**Kick-off: six-rotor FPV racing drone for rental fleets**

A firm that runs FPV track days wants a small hexacopter to rent out by the heat. Its pilots are mostly beginners, who hit gates and land hard. We plan 2,000 a year.

**Flight**
- Flying mass 370 g, with battery and HD camera.
- Full thrust 1.8 N from each rotor. Top speed at least 80 km/h.
- One pack must last a three-minute heat.
- With the thrust leaning 30° forward, neither the pilot's camera nor the HD camera may look down by more than 25°.
- Seen from above, no blade may come within 40° of straight ahead of either lens.

**What it must take**
- HD camera: 40 g, 61 x 35 x 18 mm, with its own cell. It is charged, read and switched without coming out.
- The firm's packs: 11.1 V, 850 mAh, 30 x 60 x 22 mm, XT60 plug, changed without tools.
- A flight controller on the usual 30.5 x 30.5 mm square of M3 holes.
- The firm's own 2.4 GHz receiver, 12 x 14 x 4 mm, with two aerials.
- Video on 5.8 GHz, at the licence-free 25 mW.

**Storage and use**
- Ready to fly, it goes on a shelf space 350 x 350 mm and 150 mm high.
- Dry weather, 0 to 35 °C, with grass and dust.
- A knock of 20 N straight down on any one motor does no damage.
- Propellers are changed by hand. Motors and their electronics are changed at the trackside with screwdrivers, without soldering.

**Who makes it**

We are a model-aircraft maker with an assembly hall, CNC mills and lathes, composite lay-up, laser cutting and printers. Outside suppliers mould, stamp, cast, forge, wind, heat-treat, coat, and make and fit circuit boards.

## Design

## Fitting six discs on the shelf

The shelf limits the propellers' size and the cameras' view sets their pattern. Nose is toward -y.

| Option | Result | Verdict |
|---|---|---|
| 5-inch propellers, pattern scaled up to suit | span 317 x 1.25 = 396 mm | too wide for 350 |
| 3-inch propellers | ideal hover power rises by 4/3 | shortens the heat |
| 4-inch, regular hexagon, 104 mm apart | blades begin less than 25° from straight ahead | fails 40° |
| **4-inch, front pair spread to 162 mm** | 51° free for the pilot's lens, 45° for the HD lens | chosen |

The middle motors stand 215 mm apart and the rear pair 124 mm. Over the blades it measures 317 x 284 mm.

The middle and rear motors are only 97 mm apart, less than a 101.6 mm propeller. That works only because the rotors lean.

## Ten degrees of lean

With level rotors, a 30° thrust lean tips both cameras down by 30°. Wedges under the cameras would cure the view, but the 61 mm HD camera would then need a deeper body. Instead every rotor leans 10° toward the nose, so the body dips by 20°.

The lean also sets the discs on each side of the aircraft 13 to 15 mm apart along their axes, so they overlap like shingles. In hover the body stands 10° nose-up, and the flight controller's software allows for that.

## The frame is the wiring

A carbon plate would be stiffer, but it conducts, and eighteen phase wires would have to run along its arms, where crashes cut them. I use a 3 mm FR4 circuit board as the frame. The phase tracks lie inside 13 mm arms, and every module plugs in.

The 20 N knock bends the front arm most at its inner nut hole, 34.5 mm from the motor. There the 8.5 mm tongue less a 3.2 mm hole gives 20 x 34.5 / (5.3 x 3² / 6) = 87 MPa, even if the board takes it all. The middle arm sees 83 MPa at its own inner nut hole, and 79 MPa where it meets the body. FR4 bears several times that.

## Mounts that take the first blow

The board could reach under each motor, with one common wedge on top. But then a gate strike hits the main board. So the arms stop 20 to 22 mm short of the motor's axis, and a moulded mount carries the motor and its lean.

- The mount laps under the arm, and two cheeks hold the tongue.
- Where its neck leaves the motor's pad, 13 x 2.2 mm, it sees 20 x 14.5 / (13 x 2.2² / 6) = 28 MPa.
- The shortest lap, at the rear, pulls its outer screw with 20 x 32 / 8 = 80 N, against about 150 N of clamping.
- Laps of 15, 13.5 and 12 mm, with screws 0.5 mm off the middle, key each mount to its arm. The price is six different mounts.

## Thrust, torque and current

| Per rotor | Needed | Available |
|---|---|---|
| Hover, 0.7 N | 6.6 mN m, about 2 A | 12 mN m at the controller's rated 4 A |
| Full thrust, 1.8 N at 20,000 rpm (estimate) | 17 mN m, 5.5 A | 18 mN m at the 6 A limit |
| Phase plug | 6 x √(2/3) = 4.9 A rms | 5.5 A |

The motor is a 1306 outrunner of 3,100 rpm/V, which gives 3.1 mN m/A. At 20,000 rpm it generates 6.5 V, so 11.1 V leaves room. Full thrust exceeds the continuous rating and is for bursts.

There is no gearing. Two 2 x 5 x 2.5 mm bearings carry the shaft, and a clip below them takes the thrust. The ring's torque reaches the propeller through the bell, so the shaft carries hardly any. Clockwise rotors have left-hand threads, so drag tightens every nut.

At a radius of 34 mm the blade's 20° pitch advances 2π x 34 x tan 20° = 78 mm a turn, or 93 km/h at full speed. That leaves some room above 80 km/h.

All six controllers at their limit draw an estimated 28 A at 11.1 V, and 28 x 11.1 / 10 = 31 A once the pack sags to 10 V. The XT60 is rated for 30 A, or 60 A for seconds, and the 45C pack for 38 A.

Each controller has a fuse, and the core module and video transmitter share one, but a crash that shorts the frame's copper ahead of these could set the pack alight. So a 40 A main fuse is soldered 3 mm behind the battery socket's plus pin, under the core module. Run at three quarters of its rating, it carries 40 x 0.75 = 30 A, just short of the 31 A. Its time curve must be shown to cover the longest burst, or a larger fuse chosen.

## Cameras, pack and cooling air

- **HD camera:** it lies in the chin on three saddles, keys down over a floor window. A side opening reaches its USB socket.
- **Pilot's camera:** a 19 mm unit, clamped above in a bracket.
- **Pack:** it straps into a bay open below. Its plug stands out at the tail, where a hand can reach it.
- **Air:** it enters at the key window, rises through the frame ahead of the upright controllers, and leaves by four slots in the canopy's tail.
- **Leads:** each motor's three leads lie sunk under its mount and end in a plug under the arm. Camera and transmitter plugs differ in pin count, since the transmitter takes battery voltage.

## Pieces and how they are made

At 2,000 aircraft a year, moulds pay for the plastics, and the 12,000 motors suit bar-fed lathes.

| Pieces | Material | Process | What it asks of the shape |
|---|---|---|---|
| Frame | FR4 | etched, routed | flat, rounded inside corners |
| Mounts, brackets, card keeper | PA6-GF30 | injection moulded | draft, even walls |
| Propellers | PA6-GF30 | injection moulded | tail 0.5 mm thick, so that it fills |
| Canopy, belly | PC-ABS | injection moulded | 1.1 and 1.3 mm walls; one slide, for the belly's lens hole |
| Motor bases | aluminium 6061-T6 | turned, milled, anodised | bearing seats in one chucking |
| Nuts | aluminium 6061-T6 | turned, anodised | smooth, set by hand |
| Bells | aluminium 7075-T6 | turned, milled, anodised | windows open upward |
| Shafts | stainless steel 420 | turned, hardened, ground | one small collar |
| Flux rings | steel 11SMnPb30 | turned from tube, painted | plain bore |
| Dampers, pads | silicone, foam | die-cut | flat |
| Controllers, core module | FR4 | circuit boards | pin headers |

Stators, magnets, bearings, cameras, transmitter, connectors, main fuse, thread inserts and screws are bought. Receiver and packs are the firm's own.

## Assembly and trackside repair

1. Press the nuts into the frame and solder the sockets and the main fuse.
2. Build each motor, screw it to its mount, plug it in and screw the mount to its arm.
3. Tape on the receiver and thread the battery's strap. Plug in the speed controllers and fit the brackets, then the other boards, the pilot's camera and the transmitter.
4. Tap the canopy's four bosses and wind in the thread inserts. Set the canopy on and screw on the antenna. Offer up the belly with the HD camera, and drive four screws through belly and frame into the canopy.
5. Fit propellers after the motor test, and the battery last.

A damaged motor leaves with its mount: one plug, two screws. For a controller, the antenna, four shell screws and the keeper's two screws come off.

Threads cut in the canopy's plastic would wear with frequent opening, so the shell screws are M2 and run in steel wire inserts 4 mm long. These need only a 2.1 mm hole tapped out to 2.5 mm, which leaves (4.4 - 2.5) / 2 = 0.95 mm of boss around it.

## Check against the brief

- **Mass 370 g: missed.** The estimate is 420 g: frame 77, mounts 19, motors with propellers 107, electronics and video 40, shells 60, battery 77, camera 40. Before the moulds are ordered, 50 g must come off, unless the rental firm accepts 420 g. Which parts can lose it and still take the knocks has to be worked out; the model below is still the 420 g design. The frame's bare board is 64 g, so making it 2 mm thick would save only 64 / 3 = 21 g, and raise the front arm's 87 MPa to 195.
- **1.8 N a rotor:** to be tested. It would give 10.8 / 4.1 = 2.6 times the estimated weight.
- **80 km/h:** to be tested.
- **Three-minute heat:** to be tested. Ideal hover power is about 25 W. At 40% efficiency, 80% of the pack gives some 7 minutes of hover, and racing may halve that.
- **Camera dip 25°:** met, 20°.
- **Blades outside 40°:** met, 51° and 45°.
- **HD camera:** met; USB and keys are reached in place.
- **Pack without tools:** met.
- **30.5 mm square:** met, but the board also needs our 16-pin header in its place.
- **Receiver:** met; it is taped under the frame, with its aerials at right angles.
- **25 mW video:** the transmitter is rated so; radiated power is to be tested.
- **Shelf:** met, 317 x 284 x 127 mm.
- **20 N knock:** to be tested. Arms and mounts calculate well; the bearings and the rear arms' forks aren't worked out, and must be before release.
- **Heat, grass and dust:** to be tested. The motors and body are open to the air.
- **Repairs:** met, so long as the antenna's nut is only finger-tight; propellers by hand, the rest with screwdrivers.

Weak spots: a broken arm costs the whole main board. The main fuse can't guard what lies ahead of it: a short in the pack's leads or plug could still set the pack alight. That stays open: the rental firm must be asked for packs with a fuse in the lead, next to the cells. Before any aircraft goes out to renters, the main fuse must be tested to clear a short yet carry the full 31 A, since blowing in flight would drop the aircraft. It is soldered in, so a blown one sends the frame to the workshop.

design.py (build123d, millimetres) builds the pieces and their assembly, and ends with product, the parts list, where each made piece names the folder of its shop programs. Its other words: bodies: what moves as one, the first standing still; joins: how the copies of a body hold; joints: a tree, each at 0 in the pose drawn; cables: drawn only; order: each copy with the way it comes from, and how far; show: about six seconds of the product at work; in_place: wound, tied or threaded where it sits; yearly: how many are made in a year; spec: the ratings, loads, sizes and flows of such a product; drives: what moves each axis; tools: tool points with their payload; balances: it walks, flies, swims or balances. Part 1 of 2:

FILE: design.py
import functools
import math

from build123d import *


# ---- Layout: the nose points to -y, the aircraft's left side to +x, the chin touches z = 0; on the ground it rests on its belly, 1.5 degrees nose-up
TILT = 10  # every rotor leans toward the nose
FRAME_T = 3
FRAME_TOP = 38
FRAME_LOW = FRAME_TOP - FRAME_T
ARM_W = 13
# Left arms: the motor's foot, the way from there to the body, the arm's shift off that line,
# how far along it the mount's pad ends and the frame's arm begins, the length of their lap, and the side on which the motor's leads pass
ARMS = {
    "front": dict(foot=(81, -98, 35), way=147, shift=0, pad=14.5, tip=22, lap=15, lane=1),
    "middle": dict(foot=(107.5, 0, 37.5), way=180, shift=8, pad=13, tip=22, lap=13.5, lane=-1),
    "rear": dict(foot=(62, 86, 39.5), way=210, shift=0, pad=14.5, tip=20, lap=12, lane=-1),
}
# Rotors: arm, side, hand (1 turns anticlockwise seen from above), angle at which the blades stand
ROTORS = [("front", -1, 1, -38), ("middle", -1, -1, 107), ("rear", -1, 1, 32),
          ("rear", 1, -1, 139), ("middle", 1, 1, 93), ("front", 1, -1, 15)]

# ---- Screws
M2_CLEAR, M3_CLEAR = 2.4, 3.2
INSERT_D, INSERT_L, INSERT_IN, INSERT_DRILL = 2.5, 4, 0.5, 2.1  # M2 wire thread inserts, wound a little way into the canopy's bosses
WAFER_D, WAFER_H = 4.5, 0.7  # wide flat heads of the M2 screws that bear on nylon
NUT_D = {2: 3.2, 3: 4.5}  # holes for the flanged nuts, whose knurl is 0.2 larger and keeps them from turning
FLANGE_D, FLANGE_T, NUT_L = {2: 5, 3: 6}, 0.6, 2.6  # the flange bears on the frame's far side, and the barrel ends inside it

# ---- Motor 1306, heights from its foot
LUG_R, LUG_W, LUG_T = 11.25, 5, 2
LUG_ANGLES = (45, 135, 225, 315)
BASE_D, BASE_H, BASE_FILLET = 17, 3, 2
BASE_VENT_D, BASE_VENT_R = 3, 5.7  # air in, and the leads out
TUBE_D, TUBE_TOP, STATOR_SEAT_D = 6.47, 11.3, 7.5
BEARING_D, BEARING_H, BEARING_LOW, SHOULDER_BORE = 5, 2.5, 0.3, 4.2  # MR52
BEARING_SEAT_D = 4.99  # a light press fit, set with retaining compound
SLEEVE_D, SLEEVE_BORE, SLEEVE_OUT = 3.2, 2.2, 0.4  # a soft sleeve guards the leads in the base
STATOR_D, STATOR_BORE, STATOR_Z, STATOR_H, TEETH = 13, 6.5, 4.8, 6, 9
TOOTH_W, YOKE_R, SHOE_R, COIL_T = 1.4, 4.1, 5.9, 0.65
BELL_D, RING_BORE, RING_Z, RING_TOP = 17.6, 16, 3.5, 13
POLES, AIR_GAP, MAGNET_ARC = 12, 0.15, 21
SKIRT_Z, SKIRT_BORE, PRESS = 10, 14.2, 0.035  # the bell's skirt is pressed into the flux ring, with retaining compound
MAGNET_SEAT_W = 3  # a notch in the skirt spaces each magnet and stops it
BELL_RIM, BELL_TOP, BELL_TOP_D, SEAT_D, SEAT_Z = 13.3, 15, 14.5, 9, 17
WINDOWS, WINDOW_R, WINDOW_D, WINDOW_FLARE = 6, 6.1, 3, 18
AIR_HOLE_D, AIR_HOLE_R = 2.2, 5.9  # in the windows' floors
STUD_D, STUD_PITCH, STUD_TOP, THREAD_Z = 5, 0.8, 30, 21.5  # M5 propeller stud
SHAFT_D, SHAFT_LOW, SHAFT_TOP = 2, -1.2, 17.3
SHAFT_PRESS = 0.015  # its end is thicker by the bell's press fit
COLLAR_D, COLLAR_H = 2.8, 0.7  # the bell is pressed home on the shaft's collar, which stands on the upper bearing
BELL_LOW = TUBE_TOP + COLLAR_H
SHIM_T, CLIP_T, CLIP_GROOVE_D, CLIP_GROOVE_W = 0.2, 0.4, 1.5, 0.5  # DIN 6799 1.5
END_PLAY = 0.1  # of the rotor, set by choosing the shim from 0.1 to 0.3 in steps of 0.05
CLIP_Z = BEARING_LOW - SHIM_T - END_PLAY - CLIP_T

# ---- Propeller and its nut
HUB_D, HUB_H, HUB_BORE = 13, 7, 5.1
HUB_POCKET = (3.8, 5.2, 5.5)  # inner and outer radius and depth of the cored ring
BLADE_Z, NOSE_LAND, TAIL_LAND = 4, 0.2, 0.5  # the mould parts on the two lands; the tail stays full to near its edge, so that it fills
# radius, leading edge, trailing edge, pitch angle, thickness, and how far the leading edge is raked back
BLADE = [(3.5, 2.8, -3.4, 26, 1.9, 0), (10, 3, -4.8, 25, 1.6, 0), (18, 3.1, -6.6, 23, 1.35, 0), (26, 3.1, -7.5, 21, 1.2, 0),
         (34, 3, -7.1, 20, 1.1, 0), (42, 2.7, -5.6, 19, 1.05, 0), (50.7, 2.3, -3.2, 18, 1, 1.5)]
# The aerofoil's back and face: control points as shares of the chord and of the thickness between the lands
FOIL_BACK = [(0, 0), (0, 0.7), (0.2, 1.3), (0.6, 0.5), (0.95, 0.7), (1, 0)]
FOIL_FACE = [(0, 0), (0, -0.25), (0.2, -0.05), (0.95, -0.2), (1, 0)]
BULLET_D, BULLET_H, BULLET_TIP_R = 10, 11, 2.8  # tightened by hand, and then by the propeller's drag
BULLET_TAP, BULLET_DRILL = 7.3, 8.6

# ---- Motor mount and damper
DAMPER_D, DAMPER_BORE, DAMPER_T = 17, 14, 1
RECESS_D, RECESS_H = 17.4, 0.8  # the damper is squeezed by a fifth in it
PAD_T, PAD_TIP_R, PAD_TAPER = 2.2, 2.9, 22
SHAFT_HOLE, LEAD_HOLE_R = 6, 5.5  # the motor's plug passes this keyhole edgewise
PAD_HOLE = 2.5  # along the mould's pull, with room for the leaning screw
MOTOR_SCREW_L, ARM_SCREW_L = 4, 6
LAP_T, LAP_BEVEL = 2.4, 1.3  # the mount laps under the arm and stands out below it, and the nuts' flanges above it
TONGUE_W, TONGUE_R, TONGUE_PLAY = 8.5, 1, 0.2  # the arm ends in a tongue between the mount's two cheeks
FLARE_BACK, CHEEK_FLARE = 2, 1.2  # it widens again so far before the lap's end, and the cheeks follow it so far
# From the arm's tip, from the lap's end, and off the middle: with the laps' lengths, this keys each mount to its own arm
LAP_SCREW_TIP, LAP_SCREW_END, LAP_SCREW_OFF = 4, 2.5, 0.5
LEAD_D, GROOVE_AT, GROOVE_W = 0.8, 3.3, 2.6  # the motor's three leads lie sunk in a groove under the lap
# Pico-Lock 2.0 socket under the arm: distance from the lap, pitch, width, height, back and mouth
PHASE_AT, PHASE_PITCH, PHASE_W, PHASE_H, PHASE_BACK, PHASE_MOUTH = 8, 2, 10, 2, -3.4, 4.2
PHASE_PLUG_IN, PHASE_PLUG_OUT = 5, 0.8

# ---- Shells
WALL, CANOPY_WALL = 1.3, 1.1  # the belly is the landing skid, the canopy only a fairing
CORNER_R, ROOT_R = 0.7, 0.35  # inside corners are rounded with half a wall, and the roots of ribs with a quarter
# y, half width at the rim, crease (x, height), shoulder (x, height), ridge (x, height), height in the middle, how sharp the crease is
CANOPY = [
    (-100.5, 5, 4.5, 1.5, 3.5, 2.2, 2, 2.6, 2.8, 0),
    (-99.5, 11, 10, 2.5, 8, 4.5, 4.5, 6.2, 7, 0),
    (-97, 21, 19.5, 4.5, 15.5, 8.5, 8.5, 12, 13.5, 0),
    (-92, 30, 27.5, 7, 21.5, 13, 12, 18.5, 20, 0.5),
    (-85, 32.5, 28.5, 13, 21.5, 19, 13, 24.5, 25.5, 1),
    (-78, 33, 29.5, 20, 21.5, 24, 12.5, 29, 29.5, 1),
    (-70, 33.5, 30, 25.5, 21, 28, 11.5, 33, 32.5, 1),
    (-61, 34, 30, 29, 20.5, 31.5, 10, 36.5, 34.5, 1),
    (-48, 34, 29, 32, 19.5, 34.5, 8.5, 40, 37, 1),
    (-37, 34, 29, 32.5, 19, 36.5, 7.5, 41.5, 38.5, 1),
    (-29, 33.5, 29.5, 28, 19, 36.5, 7, 42, 39.5, 0.6),
    (-20, 32, 28.5, 21, 19, 35.5, 7, 42, 40.5, 0),
    (-8, 28, 25.5, 18, 18, 33, 7, 40.5, 40.5, 0),
    (5, 24.5, 23, 16, 17, 30, 7, 37.5, 38, 0),
    (30, 22.5, 21, 13, 16, 23, 7, 28, 29, 0),
    (50, 19, 18, 9, 14, 14.5, 6.5, 17.5, 18, 0),
    (59, 14, 13, 6, 10, 9.5, 5, 11.5, 12, 0),
    (63, 8, 7.5, 3.5, 5.5, 5.5, 3, 6.5, 6.8, 0),
    (64, 4, 3.7, 1.5, 3, 2.2, 1.5, 2.7, 2.8, 0),
]
# The same for the belly, with depths for heights; the chin's face cuts its front off
BELLY = [
    (-108, 27.5, 26, 25, 18.5, 30, 9, 33, 33.8, 1),
    (-92, 28, 26.5, 26, 19, 31, 9, 33.8, 34.5, 1),
    (-78, 28, 26.2, 26, 19.5, 32.3, 9, 34.7, 35, 0.7),
    (-66, 27.7, 25.5, 24.5, 19, 32, 9, 34.6, 35, 0.4),
    (-50, 26.3, 23.5, 22, 17.8, 30.2, 9, 33.2, 33.6, 0.1),
    (-33, 24, 21, 20, 16.7, 29, 9, 31.8, 32, 0),
    (-15, 22.7, 21, 20, 17, 27, 9, 29.3, 29.5, 0),
    (10, 22.5, 21.3, 24, 17.5, 31, 9, 33, 33.2, 0),
    (22, 22.6, 21.6, 25.5, 18, 32.3, 9, 34, 34.2, 0),  # deep enough to keep a four-cell pack of 30 mm off the ground
    (32, 22.7, 21.7, 24, 18.5, 30.3, 9, 32, 32.3, 0),
    (46, 21, 20, 22, 17, 27.5, 8.5, 29.5, 29.8, 0),
    (55, 16, 15, 15, 12, 21, 6, 23, 23.5, 0),
    (61, 9, 8.3, 7, 6.5, 10, 3.5, 11.5, 12, 0),
    (63, 4, 3.7, 1.5, 3, 2.2, 1.5, 2.7, 2.8, 0),
]
CHIN_X, CHIN_FACE = 32, [(-2, -99, -89.5), (11, -96.5, -89.7), (24, -93.7, -89.7), (37, -90.5, -89.5)]  # depth, y in the middle, y at CHIN_X
PILOT_Z, PILOT_Y, PILOT_FRONT, PILOT_RING_D, PILOT_GLASS_D, NOTCH_W = 43.5, -83, -101.5, 13.5, 8.8, 14.6
HD_Z, HD_FRONT, HD_RING_D, HD_GLASS_D, HD_HOLE_D = 13, -93, 18.5, 12.5, 20
ANTENNA_Y, ANTENNA_Z, ANTENNA_H, ANTENNA_D, ANTENNA_SLEEVE = -29, 76.6, 50, 4, (6, 12)
SMA_D, SMA_AF, SMA_NUT_H, SMA_DEPTH = 6.35, 8, 8, 7  # SMA, 1/4-36
SMA_HOLE, SMA_PAD_T, SMA_PLAY = 7.2, 1.4, 0.4  # the nut seats on the jack's end, and the canopy lies free between them
# Four screws pass up through belly and frame into the canopy: x, y, depth of the hole in the boss, and the way to the belly's wall
BOSS_D, CANOPY_BOSSES = 4.4, [(22.2, -84, 14, 0), (13, 51.5, 10, 30)]
WELL_D, WELL_FLOOR, WELL_WEB, SHELL_SCREW_L = 4.8, 2, 5, 10
WELL_FLOOR_R, WELL_WEB_R = 0.25, 1.2  # round the screw's head, and where the web meets the well
WELL_MOUTH_W, WELL_MOUTH_Z, WELL_MOUTH_WAY = 5.5, 18, 50  # the rear wells open toward the sloping tail on a land, with no feather edge
VENT_W, CANOPY_VENTS = 2, (4, 4, 43, 18)  # count, pitch, y, length: the controllers' cooling air leaves here
AIR_WINDOW, AIR_WINDOW_Y = (13, 8), -68.5  # and comes up through the frame ahead of them
GATE_LAND, GATE_LAND_AT = (0.6, 8, 1), (34.05, -45)  # a flat at the canopy's left rim, on which its gate is cut off
USB_PORT = (12.5, 9.5)  # width and height of the opening for a micro USB plug, in the canopy's left rim
# Two tapered pegs guide the belly into slots of the frame, and take a blow on the chin
PEG_X, PEG_Y, PEG_ROOT, PEG_TIP, PEG_H, PEG_SLOT = 14.5, -91, (1.6, 5), (1, 3.4), 2.6, (3, 5.4)
RIB_T, RIB_DRAFT, SADDLES, SADDLE_TOP, STOP_TOP = 1.3, 0.6, (-76, -62, -41), 21, 25
# The battery's bay is open below, and its plug stands out of a slot in the tail: both are reached without a tool
BAY_W, BAY_FRONT, BAY_BACK, BAY_CORNER, TAIL_SLOT_W = 34, -14.8, 47.2, 3, 17
TAIL_Y, TAIL_LEAN = 61, 4  # the slot's two lips end on a leaning land, where the mould's halves shut
BULKHEAD_Y, BULKHEAD_TOP = -15.8, 8  # it stops the pack in a crash
KEY_WINDOW = (15, 31, 5)  # under the HD camera's keys; the cooling air comes in here too
HD_PORT_W, HD_PORT_X, HD_PORT_TOP = 13, 18.3, 17  # opening for the HD camera's USB plug in the belly's left side

# ---- What the shells hide
PIN_PITCH, PIN, PIN_HOLE, SOCKET_H, BAR_H = 2, 0.5, 0.8, 4.3, 1.5  # 2.0 mm pin connectors
TAIL_OUT = 1.2  # soldered pins stand so far out of the frame
STACK_H = 6  # the spacers take the screws' force, 0.2 above the mated connectors
CONTACT_GRIP = 0.04
CARD_W, CARD_H, CARD_T, CARD_PINS, CARD_ROW = 26, 22, 1, 6, 4  # speed controller
CARD_KEY = (1, 1)  # this pin is left out and its socket is plugged, so that a card goes in at one place only
CARD_Y, CARD_PITCH = -52, 7
CARD_X = [CARD_PITCH * k for k in (-2.5, -1.5, -0.5, 0.5, 1.5, 2.5)]
CARD_OFF = CARD_T + PIN_PITCH  # from the socket's middle to the card's back
MODULE_T, MODULE_PINS, MODULE_PAD = 1, 8, 3.125  # the modules' sockets are soldered flat on pads
FC_W, FC_HOLES, FC_Y, FC_PINS_Y = 36, 30.5, 2, -14  # M3 on 30.5 x 30.5
CORE_W, CORE_L, CORE_Y, CORE_PINS_Y, CORE_HOLE = 25, 27, 35, -10, (7, 10)
FOOT_T = 2  # feet of the brackets
KEEPER_X, KEEPER_W, KEEPER_T = 29.3, 8, 1.6
PILOT_W, PILOT_L, BRACKET_SCREW, EAR_T = 19, 10, (15.5, -76), 1.8  # 19 mm micro camera
VTX_SIZE, HOLDER_X, HOLDER_H, HOLDER_WALL, HOLDER_PLAY = (22, 7, 30), 16.5, 14, 1.5, 0.3
HD_SIZE, HD_BARREL, HD_CORNER, HD_RISE = (35, 61, 18), 6.5, 7, 0.7
HD_KEYS, HD_USB = (25, 34, 43), 40  # from the lens; the camera lies keys down, and turns its video over
BATTERY_SIZE, BATTERY_Y, BATTERY_PAD, PAD_CORNER = (30, 60, 22), 16, (28, 60, 3), 3  # the pad covers the nuts over the pack
BATTERY_TOP = FRAME_LOW - 0.75 * BATTERY_PAD[2]
STRAP_W, STRAP_T, STRAP_Y = 12, 1, 6
CUSHION_SIZE, CUSHION_AT = (14, 15, 12), (13, -65.5)  # long, high and wide before it is squeezed by 2.7
GRIP_SIZE, GRIP_AT = (12, 10, 10), (20.5, -69, 17)  # squeezed by a quarter between the HD camera and the belly's side
XT60_Y, XT60_PITCH, XT60_HOLE, XT60_LUG, XT60_SLOT = 50, 7.2, 2.7, (6.75, 6), (1.7, 0.6)  # XT60PW
XT60_W, XT60_H, XT60_BACK, XT60_MOUTH, XT60_NOSE, XT60_GRIP = 15.6, 8.2, -1.9, 16.4, 7.6, 8.2
XT60_PLUS = -1  # side of the plus pin: an XT60 has plus at its square side and minus at its chamfered one
FUSE_SIZE, FUSE_AT = (3.1, 10.1, 3.1), (2.5 * XT60_PLUS, 42)  # main fuse, between the plus pin and all other copper
RECEIVER_SIZE, RECEIVER_AT = (12, 14, 4), (0, -26)
# Two quarter-wave aerials at right angles, both clear of the frame's copper: one stands under the canopy, one points out to the left
AERIAL_D, AERIAL_L, AERIAL_FOOT, AERIAL_HOLE, AERIAL_UP, AERIAL_OUT, COAX_D = 1.5, 31, (6, 6, 4), 3, (-14.5, -20), (28, -34), 1.1
GH_PITCH, LEAD_PINS, VTX_PINS = 1.25, 3, 4  # JST GH; the transmitter takes the battery's voltage, so its plug has a pin more than the two for 5 V
# x, y, side of the frame, and pins
LEAD_SOCKETS = {"camera": (25, -71, 1, LEAD_PINS), "transmitter": (25, -27, 1, VTX_PINS), "receiver": (14, -38.5, -1, LEAD_PINS)}

UP = (Align.CENTER, Align.CENTER, Align.MIN)
DOWN = (Align.CENTER, Align.CENTER, Align.MAX)
SLOPE = math.tan(math.radians(TILT))


def both(points):
    """Points of the left side, and their mirror images."""
    return [(side * p[0], *p[1:]) for p in points for side in (-1, 1)]


def along(arm, s, t=0.0, own=False):
    """The place s along a left arm from its motor, and t beside its middle line; own: measured from the motor's foot."""
    a = ARMS[arm]
    c, n, t = math.cos(math.radians(a["way"])), math.sin(math.radians(a["way"])), t + a["shift"]
    x, y = (0, 0) if own else a["foot"][:2]
    return x + s * c - t * n, y + s * n + t * c


def edge_at(arm, t, x):
    """Where the edge t of a left arm crosses x."""
    return along(arm, (x - along(arm, 0, t)[0]) / math.cos(math.radians(ARMS[arm]["way"])), t)


def rounded(corners):
    """A face through corners (x, y, radius)."""
    with BuildSketch() as outline:
        Polygon(*[c[:2] for c in corners], align=None)
        for x, y, radius in corners:
            if radius:
                fillet(outline.vertices().sort_by_distance((x, y, 0))[0], radius)
    face = outline.sketch.face()
    return face if face.normal_at().Z > 0 else -face


def turned(profile):
    """A solid of revolution about z, from corners (radius, z)."""
    with BuildPart() as part:
        with BuildSketch(Plane.XZ):
            Polygon(*profile, align=None)
        revolve(axis=Axis.Z)
    return part.part


def pin_grid(columns):
    return [((k - (columns - 1) / 2) * PIN_PITCH, row * PIN_PITCH / 2) for k in range(columns) for row in (-1, 1)]


# ================================================================ frame
def tongue_corners(arm, flare, own=False, play=0.0):
    """An arm's narrow end, and so much of the 45 degree flare behind it."""
    a, half = ARMS[arm], TONGUE_W / 2 + play
    root = a["tip"] + a["lap"] - FLARE_BACK - play / 2
    side = [(root + flare, half + flare, 0), (root, half, TONGUE_R), (a["tip"] - play, half, TONGUE_R)]
    return [(*along(arm, s, way * t, own), r) for way in (1, -1) for s, t, r in side[::way]]


def lap_screws(arm, own=False):
    a = ARMS[arm]
    return [along(arm, a["tip"] + s, -a["lane"] * LAP_SCREW_OFF, own) for s in (LAP_SCREW_TIP, a["lap"] - LAP_SCREW_END)]


def phase_socket(arm, side):
    """Where a motor's socket hangs under the frame; its y points to the motor."""
    a = ARMS[arm]
    x, y = along(arm, a["tip"] + a["lap"] + PHASE_AT)
    return Pos(side * x, y, FRAME_LOW) * Rot(0, 0, side * (a["way"] + 90))


def frame_outline():
    w, tip = ARM_W / 2, lambda arm: tongue_corners(arm, (ARM_W - TONGUE_W) / 2)
    window = PILOT_W / 2 + 0.5
    half = [(window, PILOT_Y + PILOT_L / 2 + 1, 1), (window, PILOT_Y - PILOT_L / 2 - 1, 1), (NOTCH_W / 2, PILOT_Y - PILOT_L / 2 - 1, 0.5),
            (NOTCH_W / 2, -100.4, 0.5), (18, -98.2, 30), (32, -92, 9),
            (*edge_at("front", w, 33.4), 2), *tip("front"), (*edge_at("front", -w, 34.2), 2), (34.2, -27, 40),
            (*edge_at("middle", w, 30.6), 2), *tip("middle"), (*edge_at("middle", -w, 25.8), 2), (22.8, 18, 60), (22.8, 42, 30),
            (*edge_at("rear", w, 29.5), 12), *tip("rear"), (*edge_at("rear", -w, 9), 3), (3, 65, 6)]
    return rounded(half + [(-x, y, r) for x, y, r in half[::-1]])


FORK = [(20.5, 50.5, 0.8), (25.5, 61.5, 0.8), (15, 59, 0.8)]  # the opening where a rear arm branches
LAP_NUTS = both([p for arm in ARMS for p in lap_screws(arm)])
FOOT_SCREWS = both([BRACKET_SCREW, (KEEPER_X, CARD_Y), (HOLDER_X, ANTENNA_Y)])
CORE_SCREWS = both([(CORE_HOLE[0], CORE_Y + CORE_HOLE[1])])
FC_SCREWS = both([(FC_HOLES / 2, FC_Y + way * FC_HOLES / 2) for way in (-1, 1)])
M2_NUTS = LAP_NUTS + FOOT_SCREWS + CORE_SCREWS
CANOPY_SCREWS = [p[:2] for p in both(CANOPY_BOSSES)]
MODULE_SOCKETS = [(0, FC_Y + FC_PINS_Y), (0, CORE_Y + CORE_PINS_Y)]
CARD_CONTACTS = [p for p in pin_grid(CARD_PINS) if p != CARD_KEY]


def frame_plan():
    """The frame's routed edges: outline, the forks of the rear arms, the air window, and slots for the strap and the belly's pegs."""
    with BuildSketch() as plan:
        add(frame_outline())
        for side in (-1, 1):
            add(rounded([(side * x, y, r) for x, y, r in FORK]), mode=Mode.SUBTRACT)
        with Locations((0, AIR_WINDOW_Y)):
            RectangleRounded(*AIR_WINDOW, 2, mode=Mode.SUBTRACT)
        with Locations(*both([(BATTERY_SIZE[0] / 2 + STRAP_T / 2, STRAP_Y)])):
            RectangleRounded(STRAP_T + 0.8, STRAP_W + 1, 0.6, mode=Mode.SUBTRACT)
        with Locations(*both([(PEG_X, PEG_Y)])):
            RectangleRounded(*PEG_SLOT, 0.5, mode=Mode.SUBTRACT)
    return plan.sketch


def make_frame():
    """The main board: it carries everything, and the phase tracks run inside its arms."""
    pins = [(x + v, CARD_Y + u) for x in CARD_X for u, v in pin_grid(CARD_PINS)]
    holes = [(M2_NUTS, NUT_D[2]), (FC_SCREWS, NUT_D[3]), (CANOPY_SCREWS, M2_CLEAR), (pins, PIN_HOLE), ([AERIAL_UP], AERIAL_HOLE),
             (both([(XT60_PITCH / 2, XT60_Y)]), XT60_HOLE)]
    plan = frame_plan()
    with BuildPart() as part:
        with BuildSketch():
            add(plan)
            for places, d in holes:
                with Locations(*places):
                    Circle(d / 2, mode=Mode.SUBTRACT)
            with Locations(*both([(XT60_LUG[0], XT60_Y + XT60_LUG[1])])):
                SlotOverall(*XT60_SLOT, rotation=90, mode=Mode.SUBTRACT)
        extrude(amount=FRAME_T)
    return part.part


# ================================================================ motor mounts
PAD_PLANE = Plane(origin=(0, 0, 0), x_dir=(1, 0, 0), z_dir=(0, -SLOPE, 1))


def motor_point(radius, angle, height):
    """A place on the leaning motor, measured from its foot."""
    return PAD_PLANE.from_local_coords((radius * math.cos(math.radians(angle)), radius * math.sin(math.radians(angle)), height))


def mount_levels(arm, t, share):
    """Top and underside of a mount's neck at t: the leaning pad at share 0, the flat arm and its lap at share 1."""
    a = ARMS[arm]
    pad = SLOPE * along(arm, a["pad"], t, True)[1]
    top, ease = FRAME_TOP - a["foot"][2], share * share * (3 - 2 * share)
    low = pad - PAD_T / math.cos(math.radians(TILT))
    return pad + (top - pad) * ease, low + (top - FRAME_T - LAP_T - low) * ease


def neck_section(arm, s, share):
    w, bevel = ARM_W / 2, LAP_BEVEL * share
    points = []
    for way in (1, -1):
        top, low = mount_levels(arm, way * w, share)
        side = [(*along(arm, s, way * (w - 0.05 * share), True), top), (*along(arm, s, way * w, True), low + LAP_BEVEL),
                (*along(arm, s, way * (w - bevel), True), low)]
        points += side[::way]
    return Face(Wire.make_polygon(points))


def mount_groove(arm):
    """Plan of the leads' groove; it opens toward their plug."""
    a = ARMS[arm]
    end, near, far = a["tip"] + a["lap"], GROOVE_AT - GROOVE_W / 2, GROOVE_AT + GROOVE_W / 2
    corners = [(a["pad"], near), (end - 2, near), (end + 1, near - 1.5), (end + 1, far), (a["pad"], far)]
    return rounded([(*along(arm, s, a["lane"] * t, True), 0) for s, t in corners])


def mount_pockets(arm):
    """Two pockets from below core out the neck where it is thickest"""
    a = ARMS[arm]
    with BuildPart() as pockets:
        for t in (-2.4, 2.4):
            with BuildSketch(Plane.XY.offset(min(mount_levels(arm, t, share)[0] for share in (0.6, 1)) - PAD_T)):
                with Locations(along(arm, a["tip"] - 3, t, True)):
                    RectangleRounded(2, 2.8, 0.7, rotation=a["way"])
            extrude(amount=-6, taper=-2)
    return pockets.part


def mount_recess():
    """The damper's bed; its wall flares by more than the pad leans, so that it draws"""
    with BuildPart() as recess:
        with Locations(PAD_PLANE.offset(-RECESS_H)):
            Cone(RECESS_D / 2, RECESS_D / 2 + 0.25, 1, align=UP)
    return recess.part


def mount(arm, side):
    """An X pad that leans by TILT, a neck that twists into the arm's plane, and a channel that takes the arm's tongue."""
    a, w = ARMS[arm], ARM_W / 2
    apex = LUG_R + PAD_TIP_R / math.sin(math.radians(PAD_TAPER))
    notch = apex * math.sin(math.radians(PAD_TAPER)) / math.sin(math.radians(45 + PAD_TAPER))
    middle = -0.7 * PAD_T
    star = rounded([(*tuple(motor_point(r, angle + turn, middle))[:2], radius) for angle in LUG_ANGLES
                    for r, turn, radius in ((notch, -45, 0), (apex, 0, PAD_TIP_R))])
    root = rounded([(*along(arm, s, t, True), 0) for s, t in ((a["pad"], w), (0, w - a["shift"]), (0, -w - a["shift"]), (a["pad"], -w))])
    neck = [neck_section(arm, a["pad"] + (a["tip"] - 1 - a["pad"]) * k / 4, k / 4) for k in range(5)]
    cheek, beyond = a["tip"] + a["lap"] - FLARE_BACK - TONGUE_PLAY / 2 + CHEEK_FLARE, a["tip"] + a["lap"] + 1
    nest = rounded(tongue_corners(arm, CHEEK_FLARE, True, TONGUE_PLAY)
                   + [(*along(arm, s, t, True), 0) for s, t in ((cheek, -ARM_W), (beyond, -ARM_W), (beyond, ARM_W), (cheek, ARM_W))])
    seat, groove, pockets, recess = FRAME_LOW - a["foot"][2], mount_groove(arm), mount_pockets(arm), mount_recess()
    with BuildPart() as part:
        with BuildSketch(Plane.XY.offset(-10)):
            add(star)
            add(root)
        extrude(amount=20)
        split(bisect_by=PAD_PLANE, keep=Keep.BOTTOM)
        split(bisect_by=PAD_PLANE.offset(-PAD_T), keep=Keep.TOP)
        loft(neck)
        extrude(neck[-1], amount=a["lap"] + 1, dir=(math.cos(math.radians(a["way"])), math.sin(math.radians(a["way"])), 0))
        with BuildSketch(Plane.XY.offset(seat)):
            add(nest)
        extrude(amount=FRAME_T + 1, mode=Mode.SUBTRACT)
        with BuildSketch(Plane.XY.offset(seat - LAP_T + LEAD_D)):
            add(groove)
        extrude(amount=-LAP_T, mode=Mode.SUBTRACT)
        add(pockets, mode=Mode.SUBTRACT)
        add(recess, mode=Mode.SUBTRACT)
        with Locations(*[motor_point(LUG_R, angle, -PAD_T / 2) for angle in LUG_ANGLES]):
            Cylinder(PAD_HOLE / 2, 8, mode=Mode.SUBTRACT)
        with Locations(*[(x, y, seat) for x, y in lap_screws(arm, True)]):
            Cylinder(M2_CLEAR / 2, 8, mode=Mode.SUBTRACT)
        with BuildSketch(Plane.XY.offset(-10)):
            with Locations(tuple(motor_point(0, 0, middle))[:2]):
                Circle(SHAFT_HOLE / 2)
                with Locations((-LEAD_HOLE_R / 2, 0)):
                    SlotCenterToCenter(LEAD_HOLE_R, BASE_VENT_D)
        extrude(amount=20, mode=Mode.SUBTRACT)
        if side < 0:
            mirror(about=Plane.YZ, mode=Mode.REPLACE)
    return part.part


def make_front_right_mount():
    return mount("front", -1)


def make_middle_right_mount():
    return mount("middle", -1)


def make_rear_right_mount():
    return mount("rear", -1)


def make_rear_left_mount():
    return mount("rear", 1)


def make_middle_left_mount():
    return mount("middle", 1)


def make_front_left_mount():
    return mount("front", 1)


def lug_outline():
    """The motor's round foot with its four lugs."""
    with BuildSketch() as outline:
        Circle(BASE_D / 2)
        for angle in LUG_ANGLES[:2]:
            SlotCenterToCenter(2 * LUG_R, LUG_W, rotation=angle)
        roots = [v for v in outline.vertices() if abs(math.hypot(v.X, v.Y) - BASE_D / 2) < 0.01 and min(abs(v.X), abs(v.Y)) > 1]
        fillet(roots, BASE_FILLET)
    return outline.sketch


def make_damper():
    """A silicone ring under the motor's rim damps its ringing; the lugs are clamped solid on the pad"""
    with BuildPart() as part:
        with BuildSketch():
            Circle(DAMPER_D / 2)
            Circle(DAMPER_BORE / 2, mode=Mode.SUBTRACT)
        extrude(amount=DAMPER_T)
    return part.part


# ================================================================ motor
LEAD_IN, EDGE_BREAK, BORE_LEAD = 0.3, 0.2, 0.15  # chamfers: a lead-in is 0.3 long, and in a thin wall half as deep
BASE_OUTSIDE = [(TUBE_D / 2 - LEAD_IN, TUBE_TOP), (TUBE_D / 2, TUBE_TOP - LEAD_IN), (TUBE_D / 2, STATOR_Z), (STATOR_SEAT_D / 2, STATOR_Z),
                (STATOR_SEAT_D / 2, BASE_H), (BASE_D / 2 - LEAD_IN, BASE_H), (BASE_D / 2, BASE_H - LEAD_IN), (BASE_D / 2, LUG_T)]
SEAT_R = BEARING_SEAT_D / 2
BASE_INSIDE = [(SEAT_R + BORE_LEAD, 0), (SEAT_R, LEAD_IN), (SEAT_R, BEARING_LOW + BEARING_H), (SHOULDER_BORE / 2, BEARING_LOW + BEARING_H),
               (SHOULDER_BORE / 2, TUBE_TOP - BEARING_H), (SEAT_R, TUBE_TOP - BEARING_H), (SEAT_R, TUBE_TOP - LEAD_IN), (SEAT_R + BORE_LEAD, TUBE_TOP)]


def make_motor_base():
    body, outline = turned(BASE_OUTSIDE + [(BASE_D / 2, 0)] + BASE_INSIDE), lug_outline()
    with BuildPart() as part:
        extrude(outline, amount=LUG_T)
        Cylinder(BASE_D / 4, LUG_T, align=UP, mode=Mode.SUBTRACT)
        add(body)
        with PolarLocations(LUG_R, 4, LUG_ANGLES[0]):
            Hole(1)  # M2
        with PolarLocations(BASE_VENT_R, 4):
            Hole(BASE_VENT_D / 2)
    return part.part


def make_stator_core():
    with BuildPart() as part:
        with BuildSketch(Plane.XY.offset(STATOR_Z)):
            Circle(STATOR_D / 2)
            Circle(SHOE_R, mode=Mode.SUBTRACT)
            with PolarLocations(SHOE_R, TEETH, 180 / TEETH):
                Rectangle(2, 1, mode=Mode.SUBTRACT)
            with PolarLocations((YOKE_R + SHOE_R) / 2, TEETH):
                Rectangle(SHOE_R - YOKE_R + 0.4, TOOTH_W)
            Circle(YOKE_R)
            Circle(STATOR_BORE / 2, mode=Mode.SUBTRACT)
        extrude(amount=STATOR_H)
    return part.part


def make_winding():
    """Nine coils, and the ring of their cross connections."""
    with BuildPart() as part:
        with BuildSketch(Plane.XY.offset(STATOR_Z - COIL_T - 0.6)):
            Circle(YOKE_R + 1.2)
            Circle(YOKE_R + 0.3, mode=Mode.SUBTRACT)
        extrude(amount=0.6)
        with BuildSketch(*[Plane.YZ.rotated((0, 0, k * 360 / TEETH)).offset(YOKE_R + 0.1) for k in range(TEETH)]):
            with Locations((0, STATOR_Z + STATOR_H / 2)):
                RectangleRounded(TOOTH_W + 2 * COIL_T, STATOR_H + 2 * COIL_T + 0.4, 0.9)
                Rectangle(TOOTH_W, STATOR_H, mode=Mode.SUBTRACT)
        extrude(amount=SHOE_R - YOKE_R - 0.3)
    return part.part


def ring(outer, bore, height):
    with BuildPart() as part:
        Cylinder(outer / 2, height, align=UP)
        Hole(bore / 2)
    return part.part


def make_bearing_outer():
    """With its shields."""
    return turned([(BEARING_D / 2, 0), (BEARING_D / 2, BEARING_H), (2.1, BEARING_H), (2.1, BEARING_H - 0.15), (1.5, BEARING_H - 0.15), (1.5, 0.15), (2.1, 0.15), (2.1, 0)])


def make_bearing_inner():
    return ring(2.9, SHAFT_D, BEARING_H)


def make_shim():
    return ring(3.2, SHAFT_D + 0.1, SHIM_T)


def make_lead_sleeve():
    return ring(SLEEVE_D, SLEEVE_BORE, BASE_H + 2 * SLEEVE_OUT)


def make_clip():
    with BuildPart() as part:
        with BuildSketch():
            Circle(2)
            Circle(CLIP_GROOVE_D / 2, mode=Mode.SUBTRACT)
            Polygon((0, -0.62), (0.6, -0.62), (2.2, -1.1), (2.2, 1.1), (0.6, 0.62), (0, 0.62), align=None, mode=Mode.SUBTRACT)
        extrude(amount=CLIP_T)
    return part.part


SHAFT_COLLAR = [(SHAFT_D / 2, TUBE_TOP), (COLLAR_D / 2, TUBE_TOP), (COLLAR_D / 2, BELL_LOW), ((SHAFT_D + SHAFT_PRESS) / 2, BELL_LOW)]


def make_shaft():
    r, g = SHAFT_D / 2, CLIP_GROOVE_D / 2
    return turned([(0, SHAFT_LOW), (r - LEAD_IN, SHAFT_LOW), (r, SHAFT_LOW + LEAD_IN), (r, CLIP_Z), (g, CLIP_Z), (g, CLIP_Z + CLIP_GROOVE_W), (r, CLIP_Z + CLIP_GROOVE_W),
                   *SHAFT_COLLAR, (r + SHAFT_PRESS / 2, SHAFT_TOP - LEAD_IN), (r - LEAD_IN, SHAFT_TOP), (0, SHAFT_TOP)])


SKIRT_R, MAGNET_TOP = (RING_BORE + PRESS) / 2, STATOR_Z + STATOR_H
BELL_INSIDE = [(SHAFT_D / 2, BELL_LOW + LEAD_IN), (SHAFT_D / 2 + LEAD_IN * math.tan(math.radians(30)), BELL_LOW), (SKIRT_BORE / 2, BELL_LOW), (SKIRT_BORE / 2, SKIRT_Z)]
BELL_UNDER = [(SKIRT_R - BORE_LEAD, SKIRT_Z), (SKIRT_R, SKIRT_Z + LEAD_IN), (SKIRT_R, RING_TOP), (BELL_D / 2, RING_TOP)]
BELL_OVER = [(STUD_D / 2 - 0.5, STUD_TOP), (STUD_D / 2, STUD_TOP - 0.5), (STUD_D / 2, SEAT_Z), (SEAT_D / 2, SEAT_Z), (SEAT_D / 2, BELL_TOP),
             (BELL_TOP_D / 2, BELL_TOP), (BELL_D / 2, BELL_RIM)]
SHAFT_HOLE_TOP = SHAFT_TOP + 1.2


def window_corners():
    """Centres of the three round corners of a window; it flares toward the rim."""
    run = BELL_D / 2 + 0.5 - WINDOW_R
    return [(WINDOW_R, 0), *((WINDOW_R + run, way * run * math.tan(math.radians(WINDOW_FLARE))) for way in (-1, 1))]


def make_bell():
    body = turned([(0, SHAFT_HOLE_TOP + 0.6), (SHAFT_D / 2, SHAFT_HOLE_TOP)] + BELL_INSIDE + BELL_UNDER + BELL_OVER[::-1] + [(0, STUD_TOP)])
    with BuildSketch() as window:
        Polygon(*window_corners(), align=None)
        offset(amount=WINDOW_D / 2)
    with BuildPart() as part:
        add(body)
        with BuildSketch(Plane.XY.offset(BELL_RIM)):
            with PolarLocations(0, WINDOWS):
                add(window.sketch)
        extrude(amount=SEAT_Z - BELL_RIM, mode=Mode.SUBTRACT)
        with PolarLocations(AIR_HOLE_R, WINDOWS):
            Hole(AIR_HOLE_D / 2)
        with BuildSketch(Plane.XY.offset(SKIRT_Z)):
            with PolarLocations(SKIRT_R, POLES):
                Rectangle(MAGNET_SEAT_W, MAGNET_SEAT_W)
        extrude(amount=MAGNET_TOP - SKIRT_Z, mode=Mode.SUBTRACT)
    return part.part


def make_left_hand_bell():
    """For the clockwise rotors: with a left-hand thread, the propeller's drag tightens the nut."""
    return make_bell()


def make_flux_ring():
    r, b = BELL_D / 2, RING_BORE / 2
    return turned([(b, RING_Z), (r - EDGE_BREAK, RING_Z), (r, RING_Z + EDGE_BREAK), (r, RING_TOP), (b + BORE_LEAD, RING_TOP), (b, RING_TOP - LEAD_IN)])


def make_magnet():
    with BuildPart() as part:
        with BuildSketch(Plane.XZ.rotated((0, 0, -MAGNET_ARC / 2))):
            with Locations((STATOR_D / 2 + AIR_GAP, STATOR_Z)):
                Rectangle(RING_BORE / 2 - 0.02 - STATOR_D / 2 - AIR_GAP, STATOR_H, align=Align.MIN)
        revolve(axis=Axis.Z, revolution_arc=MAGNET_ARC)
    return part.part


# ================================================================ propeller
def blade_point(row, share, rise):
    """A place along the chord from the leading edge, and so far above it."""
    r, lead, trail, angle, _, rake = row
    y = lead + (trail - lead) * share
    return Vector(r - rake * (1 - share), y, BLADE_Z + y * math.tan(math.radians(angle)) + rise)


def blade_section(row):
    """An aerofoil with a round nose, a flat face and a tapered tail."""
    height = row[4] / math.cos(math.radians(row[3])) - NOSE_LAND
    back, face = ([blade_point(row, share, rise * height + way * (NOSE_LAND + (TAIL_LAND - NOSE_LAND) * share) / 2) for share, rise in curve]
                  for way, curve in ((1, FOIL_BACK), (-1, FOIL_FACE)))
    return Face(Wire([Edge.make_bezier(*back), Edge.make_line(back[-1], face[-1]), Edge.make_bezier(*face[::-1]), Edge.make_line(face[0], back[0])]))


def propeller(hand):
    inner, outer, depth = HUB_POCKET
    sections = [blade_section(row) for row in BLADE]
    with BuildPart() as blade:
        loft(sections)
    with BuildPart() as pocket:
        for z, draft in ((0, 0), (depth, 0.2)):
            with BuildSketch(Plane.XY.offset(z)):
                with BuildLine(mode=Mode.PRIVATE):
                    arc = CenterArc((0, 0), (inner + outer) / 2, 16, 58)
                SlotArc(arc, outer - inner - draft)
        loft(ruled=True)
    with BuildPart() as part:
        Cone(HUB_D / 2, HUB_D / 2 - 0.07, HUB_H, align=UP)
        with PolarLocations(0, 2):
            add(blade.part)
        with PolarLocations(0, 4):
            add(pocket.part, mode=Mode.SUBTRACT)
        Hole(HUB_BORE / 2)
        if hand < 0:
            mirror(about=Plane.XZ, mode=Mode.REPLACE)
    return part.part


def make_propeller_ccw():
    return propeller(1)


def make_propeller_cw():
    return propeller(-1)


def bullet_arcs():
    """The flank's radius, and the point at which it runs into the tip's."""
    r, tip, h = BULLET_D / 2, BULLET_TIP_R, BULLET_H - BULLET_TIP_R
    flank = (r * r + h * h - tip * tip) / (2 * (r - tip))
    return flank, (tip * (flank - r) / (flank - tip), h * flank / (flank - tip))


def make_bullet_nut():
    flank, joint = bullet_arcs()
    core = (STUD_D - STUD_PITCH) / 2
    with BuildPart() as part:
        with BuildSketch(Plane.XZ):
            with BuildLine():
                Polyline((0, BULLET_H), (0, BULLET_DRILL + 0.6 * core), (core, BULLET_DRILL), (core, BULLET_TAP), (STUD_D / 2, BULLET_TAP), (STUD_D / 2, 0), (BULLET_D / 2, 0))
                RadiusArc((BULLET_D / 2, 0), joint, -flank)
                RadiusArc(joint, (0, BULLET_H), -BULLET_TIP_R)
            make_face()
        revolve(axis=Axis.Z)
    return part.part


def make_left_hand_nut():
    return make_bullet_nut()


# ================================================================ shells
def even(rows, count):
    """Rows at even steps, on curves that pass through the given ones and never overshoot them."""
    steps = [math.hypot(b[0] - a[0], 1.5 * max(abs(v - u) for u, v in zip(a[1:], b[1:]))) for a, b in zip(rows, rows[1:])]
    rates = [[(v - u) / h for u, v in zip(a, b)] for a, b, h in zip(rows, rows[1:], steps)]
    slopes = [rates[0], *([2 * p * q / (p + q) if p * q > 0 else 0 for p, q in zip(a, b)] for a, b in zip(rates, rates[1:])), rates[-1]]
    out = []
    for i in range(count):
        s, k = i * sum(steps) / (count - 1), 0
        while k < len(steps) - 1 and s > steps[k]:
            s, k = s - steps[k], k + 1
        t, h = s / steps[k], steps[k]
        out.append([(1 + 2 * t) * (1 - t) ** 2 * a + t * (1 - t) ** 2 * h * p + t * t * (3 - 2 * t) * b + t * t * (t - 1) * h * q
                    for a, b, p, q in zip(rows[k], rows[k + 1], slopes[k], slopes[k + 1])])
    return out


def arch(points, sharp, foot):
    """One section of a shell: two cheeks from the rim to the creases, the top between them, and a base below the rim."""
    rim, crease, shoulder, ridge, middle = points
    other = lambda p: Vector(-p.X, p.Y, p.Z)
    low = rim + (rim - crease) * (foot / (crease.Z - rim.Z))
    rise, over = (crease - rim).normalized(), (shoulder - crease).normalized()
    blend = (rise * 2 + over).normalized()
    leave = (blend * (1 - sharp) + over * sharp).normalized() * (shoulder - crease).length
    reach = (blend * (1 - sharp) + rise * sharp).normalized() * ((crease - low).length / 4)
    cheek = [low, (low + crease) / 2, crease - reach, crease]
    top = [crease, shoulder, ridge, middle, other(ridge), other(shoulder), other(crease)]
    return Wire([Edge.make_bezier(*cheek),
                 Edge.make_spline(top, [leave, -other(leave)], parameters=[0, 1, 2, 2.8, 3.6, 4.6, 5.6], scale=False),
                 Edge.make_bezier(*map(other, cheek[::-1])), Edge.make_line(other(low), low)])


def eased(section):
    """The same section as one curve, with its creases rounded."""
    cheek, top = section.edges()[:2]
    half = [*((cheek @ u, 0.4 * (u - 1)) for u in (0, 0.25, 0.5, 0.7, 0.82, 0.91, 0.97)),
            *((top @ u, u) for u in (0.015, 0.04, 0.075, 0.125, 0.19, 0.26, 0.34, 0.42))]
    points, places = zip(*half, (top @ 0.5, 0.5), *((Vector(-p.X, p.Y, p.Z), 1 - u) for p, u in half[::-1]))
    return Wire([Edge.make_spline(list(points), parameters=list(places)), Edge.make_line(points[-1], points[0])])


def roots(room):
    """The edges that the last cut left on a shell's room: the inside corners of the shell."""
    return room.edges(Select.NEW).filter_by(lambda edge: edge.center().Z > 0.1)


@functools.cache
def dome(name, wall=0.0):
    """A shell's outer body, or with a wall the room inside, rising from z = 0 and reaching a little below it."""
    rows = even({"canopy": CANOPY, "belly": BELLY}[name], 40)
    net = [[Vector(x, r[0], z) for x, z in ((r[1], 0), r[2:4], r[4:6], r[6:8], (0, r[8]))] for r in rows]
    if wall:
        inner = []
        for k, row in enumerate(net):
            before, after, moved = net[max(k - 1, 0)], net[min(k + 1, len(net) - 1)], []
            chain = [row[0] * 2 - row[1], *row, Vector(-row[3].X, row[3].Y, row[3].Z)]
            for j, point in enumerate(row):
                a, b = ((side.cross(after[j] - before[j])).normalized() for side in (point - chain[j], chain[j + 2] - point))
                step = (a + b) * (wall / (1 + a.dot(b))) if j == 1 and rows[k][9] > 0.5 else (a + b).normalized() * wall
                moved.append(point + step)
            inner.append(moved)
        net, rows = inner[1:-1], rows[1:-1]
        for k in (0, -1):
            net[k] = [Vector(p.X, net[k][2].Y, p.Z) for p in net[k]]
    return Solid.make_loft([eased(arch(points, r[9], 1.5 + points[0].Z)) if wall else arch(points, r[9], 0.5) for points, r in zip(net, rows)])


def vents(count, pitch, y, length):
    with BuildPart() as slots:
        with BuildSketch(Plane.XY.offset(5)):
            with Locations((0, y)), GridLocations(pitch, 0, count, 1):
                SlotOverall(length, VENT_W, rotation=90)
        extrude(amount=40)
    return slots.part


@functools.cache
def canopy_bodies():
    """The canopy's skin with the antenna's seat, the room inside it with its bosses, and its windows."""
    seat, lens = ANTENNA_Z - SMA_PLAY - FRAME_TOP, PILOT_Z - FRAME_TOP
    outer, inner = dome("canopy"), dome("canopy", CANOPY_WALL)
    with BuildPart() as skin:
        add(outer)
        with Locations((0, ANTENNA_Y, seat)):
            Cone(5, 5.5, 6, align=UP, mode=Mode.SUBTRACT)
        with BuildSketch():
            with Locations(GATE_LAND_AT):
                Rectangle(*GATE_LAND[:2], align=(Align.MAX, Align.CENTER))
        extrude(amount=GATE_LAND[2], both=True)
    with BuildPart() as room:
        add(inner)
        with Locations((0, ANTENNA_Y, seat - SMA_PAD_T)):
            Cone(5.8, 7, 6, align=UP, mode=Mode.SUBTRACT)
        fillet(roots(room), CORNER_R)
        with Locations(*CANOPY_SCREWS):
            Cone(BOSS_D / 2, BOSS_D / 2 + 0.3, 30, align=UP, mode=Mode.SUBTRACT)
        fillet(roots(room), ROOT_R)
        for x, y, depth, _ in both(CANOPY_BOSSES):
            with Locations((x, y, -1)):
                Cone(INSERT_DRILL / 2 + 0.05, INSERT_DRILL / 2 - 0.07, depth + 1, align=UP)
                Cylinder(INSERT_D / 2, 1 + INSERT_IN + INSERT_L, align=UP)
    with BuildPart() as notch:
        with BuildSketch(Plane.XZ.offset(-PILOT_FRONT - 8)):
            with BuildLine():
                arc = ThreePointArc((NOTCH_W / 2 - 0.1, lens), (0, lens + NOTCH_W / 2 - 0.1), (0.1 - NOTCH_W / 2, lens))
                Polyline(arc @ 1, (-NOTCH_W / 2, -1), (NOTCH_W / 2, -1), arc @ 0)
            make_face()
        extrude(amount=10)
    with BuildPart() as jack:
        with Locations((0, ANTENNA_Y, seat - SMA_PAD_T - 1)):
            Cylinder(SMA_HOLE / 2, SMA_PAD_T + 2, align=UP)
    with BuildPart() as port:
        with BuildSketch(Plane.YZ.offset(FC_W / 2)):
            half, high = USB_PORT[0] / 2, USB_PORT[1]
            add(rounded([(FC_Y - half - 0.5, -1, 0), (FC_Y + half + 0.5, -1, 0), (FC_Y + half, high, 2), (FC_Y - half, high, 2)]))
        extrude(amount=12)
    return skin.part, room.part, [notch.part, vents(*CANOPY_VENTS), jack.part, port.part]


def make_canopy():
    skin, room, windows = canopy_bodies()
    with BuildPart() as part:
        add(skin)
        split(bisect_by=Plane.XY, keep=Keep.TOP)
        add(room, mode=Mode.SUBTRACT)
        for window in windows:
            add(window, mode=Mode.SUBTRACT)
    return part.part


def before_chin(back):
    """All that lies ahead of the chin's face, or of a face so far behind it."""
    with BuildPart() as part:
        for depth, middle, corner in CHIN_FACE:
            with BuildSketch(Plane.XY.offset(depth)):
                with BuildLine():
                    arc = ThreePointArc((-CHIN_X, corner + back), (0, middle + back), (CHIN_X, corner + back))
                    Polyline(arc @ 1, (CHIN_X, -120), (-CHIN_X, -120), arc @ 0)
                make_face()
        loft()
    return part.part


HD_DEPTH = FRAME_LOW - HD_Z
HD_BACK = HD_FRONT + HD_SIZE[1]

def belly_ribs():
    """Three saddles for the HD camera, two keels between them beside the keys' window, a stop behind it, and the bulkhead before the battery."""
    floor, half, deep = HD_DEPTH - HD_RISE + HD_SIZE[2] / 2, HD_SIZE[0] / 2 + 0.15, FRAME_TOP
    with BuildPart() as ribs:
        for y, top in [*((y, SADDLE_TOP) for y in SADDLES), (HD_BACK + 1.3, STOP_TOP), (BULKHEAD_Y, BULKHEAD_TOP)]:
            root = RIB_T / 2 + (deep - top) * math.tan(math.radians(RIB_DRAFT))
            with BuildSketch(Plane.YZ):
                Polygon((y - RIB_T / 2, top), (y + RIB_T / 2, top), (y + root, deep), (y - root, deep), align=None)
            extrude(amount=CHIN_X, both=True)
        with BuildSketch(Plane.XY.offset(floor)):
            with Locations(*both([(KEY_WINDOW[0] / 2 + RIB_T / 2 + 0.2, (SADDLES[0] + SADDLES[-1]) / 2)])):
                Rectangle(RIB_T, SADDLES[-1] - SADDLES[0])
        extrude(amount=deep - floor, taper=-RIB_DRAFT)
        with BuildSketch(Plane.XZ.offset(-HD_BACK)):
            add(rounded([(-half - 0.4, 0, 0), (half + 0.4, 0, 0), (half, floor, HD_CORNER), (-half, floor, HD_CORNER)]))
        extrude(amount=HD_SIZE[1] - HD_BARREL, mode=Mode.SUBTRACT)
        fillet(ribs.edges().filter_by(lambda edge: abs(edge.center().X) < half and floor + 1 < edge.center().Z < deep - 1), CORNER_R)
    return ribs.part


def belly_gussets():
    """One under each peg; their backs lead the HD camera in, and stop it toward the nose."""
    stop = HD_FRONT + HD_BARREL - 0.1
    with BuildPart() as gussets:
        for x in (-PEG_X, PEG_X):
            for depth, y in ((0, PEG_Y + PEG_ROOT[1] / 2 + 0.7), (12, stop - 0.25), (36, stop)):
                with BuildSketch(Plane.XY.offset(depth)):
                    with Locations((x, y)):
                        RectangleRounded(PEG_ROOT[0] + 0.02 * depth, 12, 0.5, align=(Align.CENTER, Align.MAX))
            loft(ruled=True)
    return gussets.part


def belly_posts():
    """The walls of the screws' wells, each webbed to the belly's side."""
    with BuildSketch() as post:
        Circle(WELL_D / 2 + WALL)
        Rectangle(8, WELL_WEB, align=(Align.MIN, Align.CENTER))
        fillet(post.vertices().sort_by(Axis.X)[-4:-2], WELL_WEB_R)
    with BuildPart() as posts:
        with BuildSketch(Plane.XY.offset(-2)):
            with Locations(*[Pos(x, y) * Rot(0, 0, way if x > 0 else 180 - way) for x, y, _, way in both(CANOPY_BOSSES)]):
                add(post.sketch)
        extrude(amount=FRAME_TOP, taper=-RIB_DRAFT)
    return posts.part


def belly_windows():
    """The battery's bay with the slot in the tail, the window for the HD camera's keys, the notch for an aerial's lead, and the screws' holes."""
    bay = [(BAY_W / 2, BAY_FRONT, BAY_CORNER), (BAY_W / 2, BAY_BACK, BAY_CORNER), (TAIL_SLOT_W / 2, BAY_BACK, BAY_CORNER), (TAIL_SLOT_W / 2, BELLY[-1][0] + 2, 0)]
    with BuildPart() as floor:
        with BuildSketch(Plane.XY.offset(-1)):
            add(rounded(bay + [(-x, y, r) for x, y, r in bay[::-1]]))
            with Locations((0, HD_FRONT + HD_KEYS[1])):
                RectangleRounded(*KEY_WINDOW)
        extrude(amount=FRAME_TOP, taper=RIB_DRAFT)
    with BuildPart() as notch:
        with BuildSketch(Plane.YZ.offset(-AERIAL_OUT[0])):
            y, deep = AERIAL_OUT[1], AERIAL_FOOT[0] / 2 + COAX_D
            add(rounded([(y - COAX_D - 0.3, -1, 0), (y + COAX_D + 0.3, -1, 0), (y + COAX_D, deep, 0.8), (y - COAX_D, deep, 0.8)]))
        extrude(amount=8)
    with BuildPart() as holes:
        with Locations(*[(x, y, -1) for x, y in CANOPY_SCREWS]):
            Cylinder(M2_CLEAR / 2, WELL_FLOOR + 2, align=UP)
    return [floor.part, notch.part, holes.part]


@functools.cache
def belly_bodies():
    """The belly, drawn upside down with its rim on z = 0 and its depth along +z: skin, room, pegs, windows, and the lens's hole."""
    outer, inner, face, inner_face = dome("belly"), dome("belly", WALL), before_chin(0), before_chin(WALL + 0.05)
    ribs, gussets, posts = belly_ribs(), belly_gussets(), belly_posts()
    tail = Plane((0, TAIL_Y, 0), z_dir=(0, 1, math.tan(math.radians(TAIL_LEAN))))
    with BuildPart() as well:
        Cone(WELL_D / 2, WELL_D / 2 + 0.36, 34, align=UP)
        fillet(well.edges().sort_by(Axis.Z)[0], WELL_FLOOR_R)
    with BuildPart() as pegs:
        for x in (-PEG_X, PEG_X):
            for depth, size in ((0, PEG_ROOT), (-PEG_H, PEG_TIP)):
                with BuildSketch(Plane.XY.offset(depth)):
                    with Locations((x, PEG_Y)):
                        Rectangle(*size)
            loft(ruled=True)
    with BuildPart() as port:
        with BuildSketch(Plane.XY.offset(HD_PORT_TOP)):
            with Locations((-HD_PORT_X, HD_FRONT + HD_USB)):
                Rectangle(CHIN_X, HD_PORT_W, align=(Align.MAX, Align.CENTER))
        extrude(amount=20, taper=-3)
    with BuildPart() as skin:
        add(outer)
        for cut in (face, port.part):
            add(cut, mode=Mode.SUBTRACT)
        split(bisect_by=tail, keep=Keep.BOTTOM)
        with Locations(*[(x, y, WELL_FLOOR) for x, y in CANOPY_SCREWS]):
            add(well.part, mode=Mode.SUBTRACT)
        with BuildSketch(Plane.XY.offset(WELL_MOUTH_Z)):
            with Locations(Pos(*CANOPY_BOSSES[1][:2]) * Rot(0, 0, WELL_MOUTH_WAY) * Pos(WELL_MOUTH_W / 2, 0)):
                SlotCenterToCenter(WELL_MOUTH_W, WELL_MOUTH_W)
            mirror(about=Plane.YZ)
        extrude(amount=FRAME_LOW - WELL_MOUTH_Z, taper=-RIB_DRAFT, mode=Mode.SUBTRACT)
    with BuildPart() as room:
        add(inner)
        for cut, radius in ((inner_face, CORNER_R), (posts, CORNER_R), (gussets, ROOT_R), (ribs, ROOT_R)):
            add(cut, mode=Mode.SUBTRACT)
            fillet(roots(room), radius)
        add(port.part, mode=Mode.SUBTRACT)
        split(bisect_by=tail.offset(-WALL / 2), keep=Keep.BOTTOM)
    with BuildPart() as lens:
        with BuildSketch(Plane.XZ.offset(-HD_FRONT - 3)):
            with Locations((0, HD_DEPTH)):
                Circle(HD_HOLE_D / 2 - 0.05)
        extrude(amount=35, taper=-1)
    return skin.part, room.part, pegs.part, belly_windows(), lens.part


def make_belly():
    skin, room, pegs, windows, lens = belly_bodies()
    with BuildPart() as part:
        add(skin)
        split(bisect_by=Plane.XY, keep=Keep.TOP)
        for cut in (room, lens, *windows):
            add(cut, mode=Mode.SUBTRACT)
        add(pegs)
    return part.part


# ================================================================ brackets
def make_camera_bracket():
    """Two ears with open slots: the side screws clamp the pilot camera. Its origin lies under the camera's middle."""
    inside, axis = PILOT_W / 2 + 0.05, PILOT_Z - FRAME_TOP
    x, y = BRACKET_SCREW[0], BRACKET_SCREW[1] - PILOT_Y
    with BuildPart() as part:
        with BuildSketch():
            add(rounded([(-x - 3, y + 3, 2.9), (-x - 3, y - 3, 2), (-inside - EAR_T, -3.5, 0), (inside + EAR_T, -3.5, 0), (x + 3, y - 3, 2), (x + 3, y + 3, 2.9)]))
            with Locations((0, PILOT_L / 2 + 1.5)):
                Rectangle(2 * inside, 20, align=(Align.CENTER, Align.MAX), mode=Mode.SUBTRACT)
            with Locations((-x, y), (x, y)):
                Circle(M2_CLEAR / 2, mode=Mode.SUBTRACT)
        extrude(amount=FOOT_T)
        with BuildSketch(Plane.XY.offset(FOOT_T)):
            with Locations(*both([(inside + EAR_T / 2, 2)])):
                Rectangle(EAR_T, 11)
        extrude(amount=axis + 3.5 - FOOT_T, taper=0.5)
        with BuildSketch(Plane.YZ):
            add(rounded([(-1.2, axis + 4, 0), (-1.1, axis - 1.1, 1), (1.1, axis - 1.1, 1), (1.2, axis + 4, 0)]))
        extrude(amount=x, both=True, mode=Mode.SUBTRACT)
    return part.part


def make_transmitter_holder():
    """A pocket with round corners; the transmitter is taped on a pad in its floor, clear of them."""
    w, d = (size + 2 * HOLDER_PLAY for size in VTX_SIZE[:2])
    floor, length, corner = FOOT_T - CORNER_R, 2 * HOLDER_X + 6, CORNER_R + 0.1
    with BuildPart() as part:
        Box(length, length, FOOT_T, align=UP)
        with BuildSketch(Plane.XY.offset(FOOT_T)):
            RectangleRounded(w + 2 * HOLDER_WALL, d + 2 * HOLDER_WALL, corner + HOLDER_WALL)
        extrude(amount=HOLDER_H - FOOT_T, taper=0.7)
        fillet(part.faces().filter_by(Plane.XY).sort_by(Axis.Z)[1].inner_wires()[0].edges(), CORNER_R)
        with BuildSketch():
            RectangleRounded(length, d + 2 * HOLDER_WALL + 0.4, 3)
            with Locations((-HOLDER_X, 0), (HOLDER_X, 0)):
                Circle(M2_CLEAR / 2, mode=Mode.SUBTRACT)
        extrude(amount=HOLDER_H, mode=Mode.INTERSECT)
        with BuildSketch(Plane.XY.offset(floor)):
            RectangleRounded(w, d, corner)
        extrude(amount=HOLDER_H, taper=-0.7, mode=Mode.SUBTRACT)
        fillet(part.edges().filter_by_position(Axis.Z, floor - 0.01, floor + 0.01).filter_by(Plane.XY), CORNER_R)
        with BuildSketch(Plane.XY.offset(floor)):
            RectangleRounded(w - 2 * corner, d - 2 * corner, 1.5)
        extrude(amount=FOOT_T - floor, taper=45)
    return part.part


KEEPER_H = SOCKET_H + CARD_H  # under its bridge
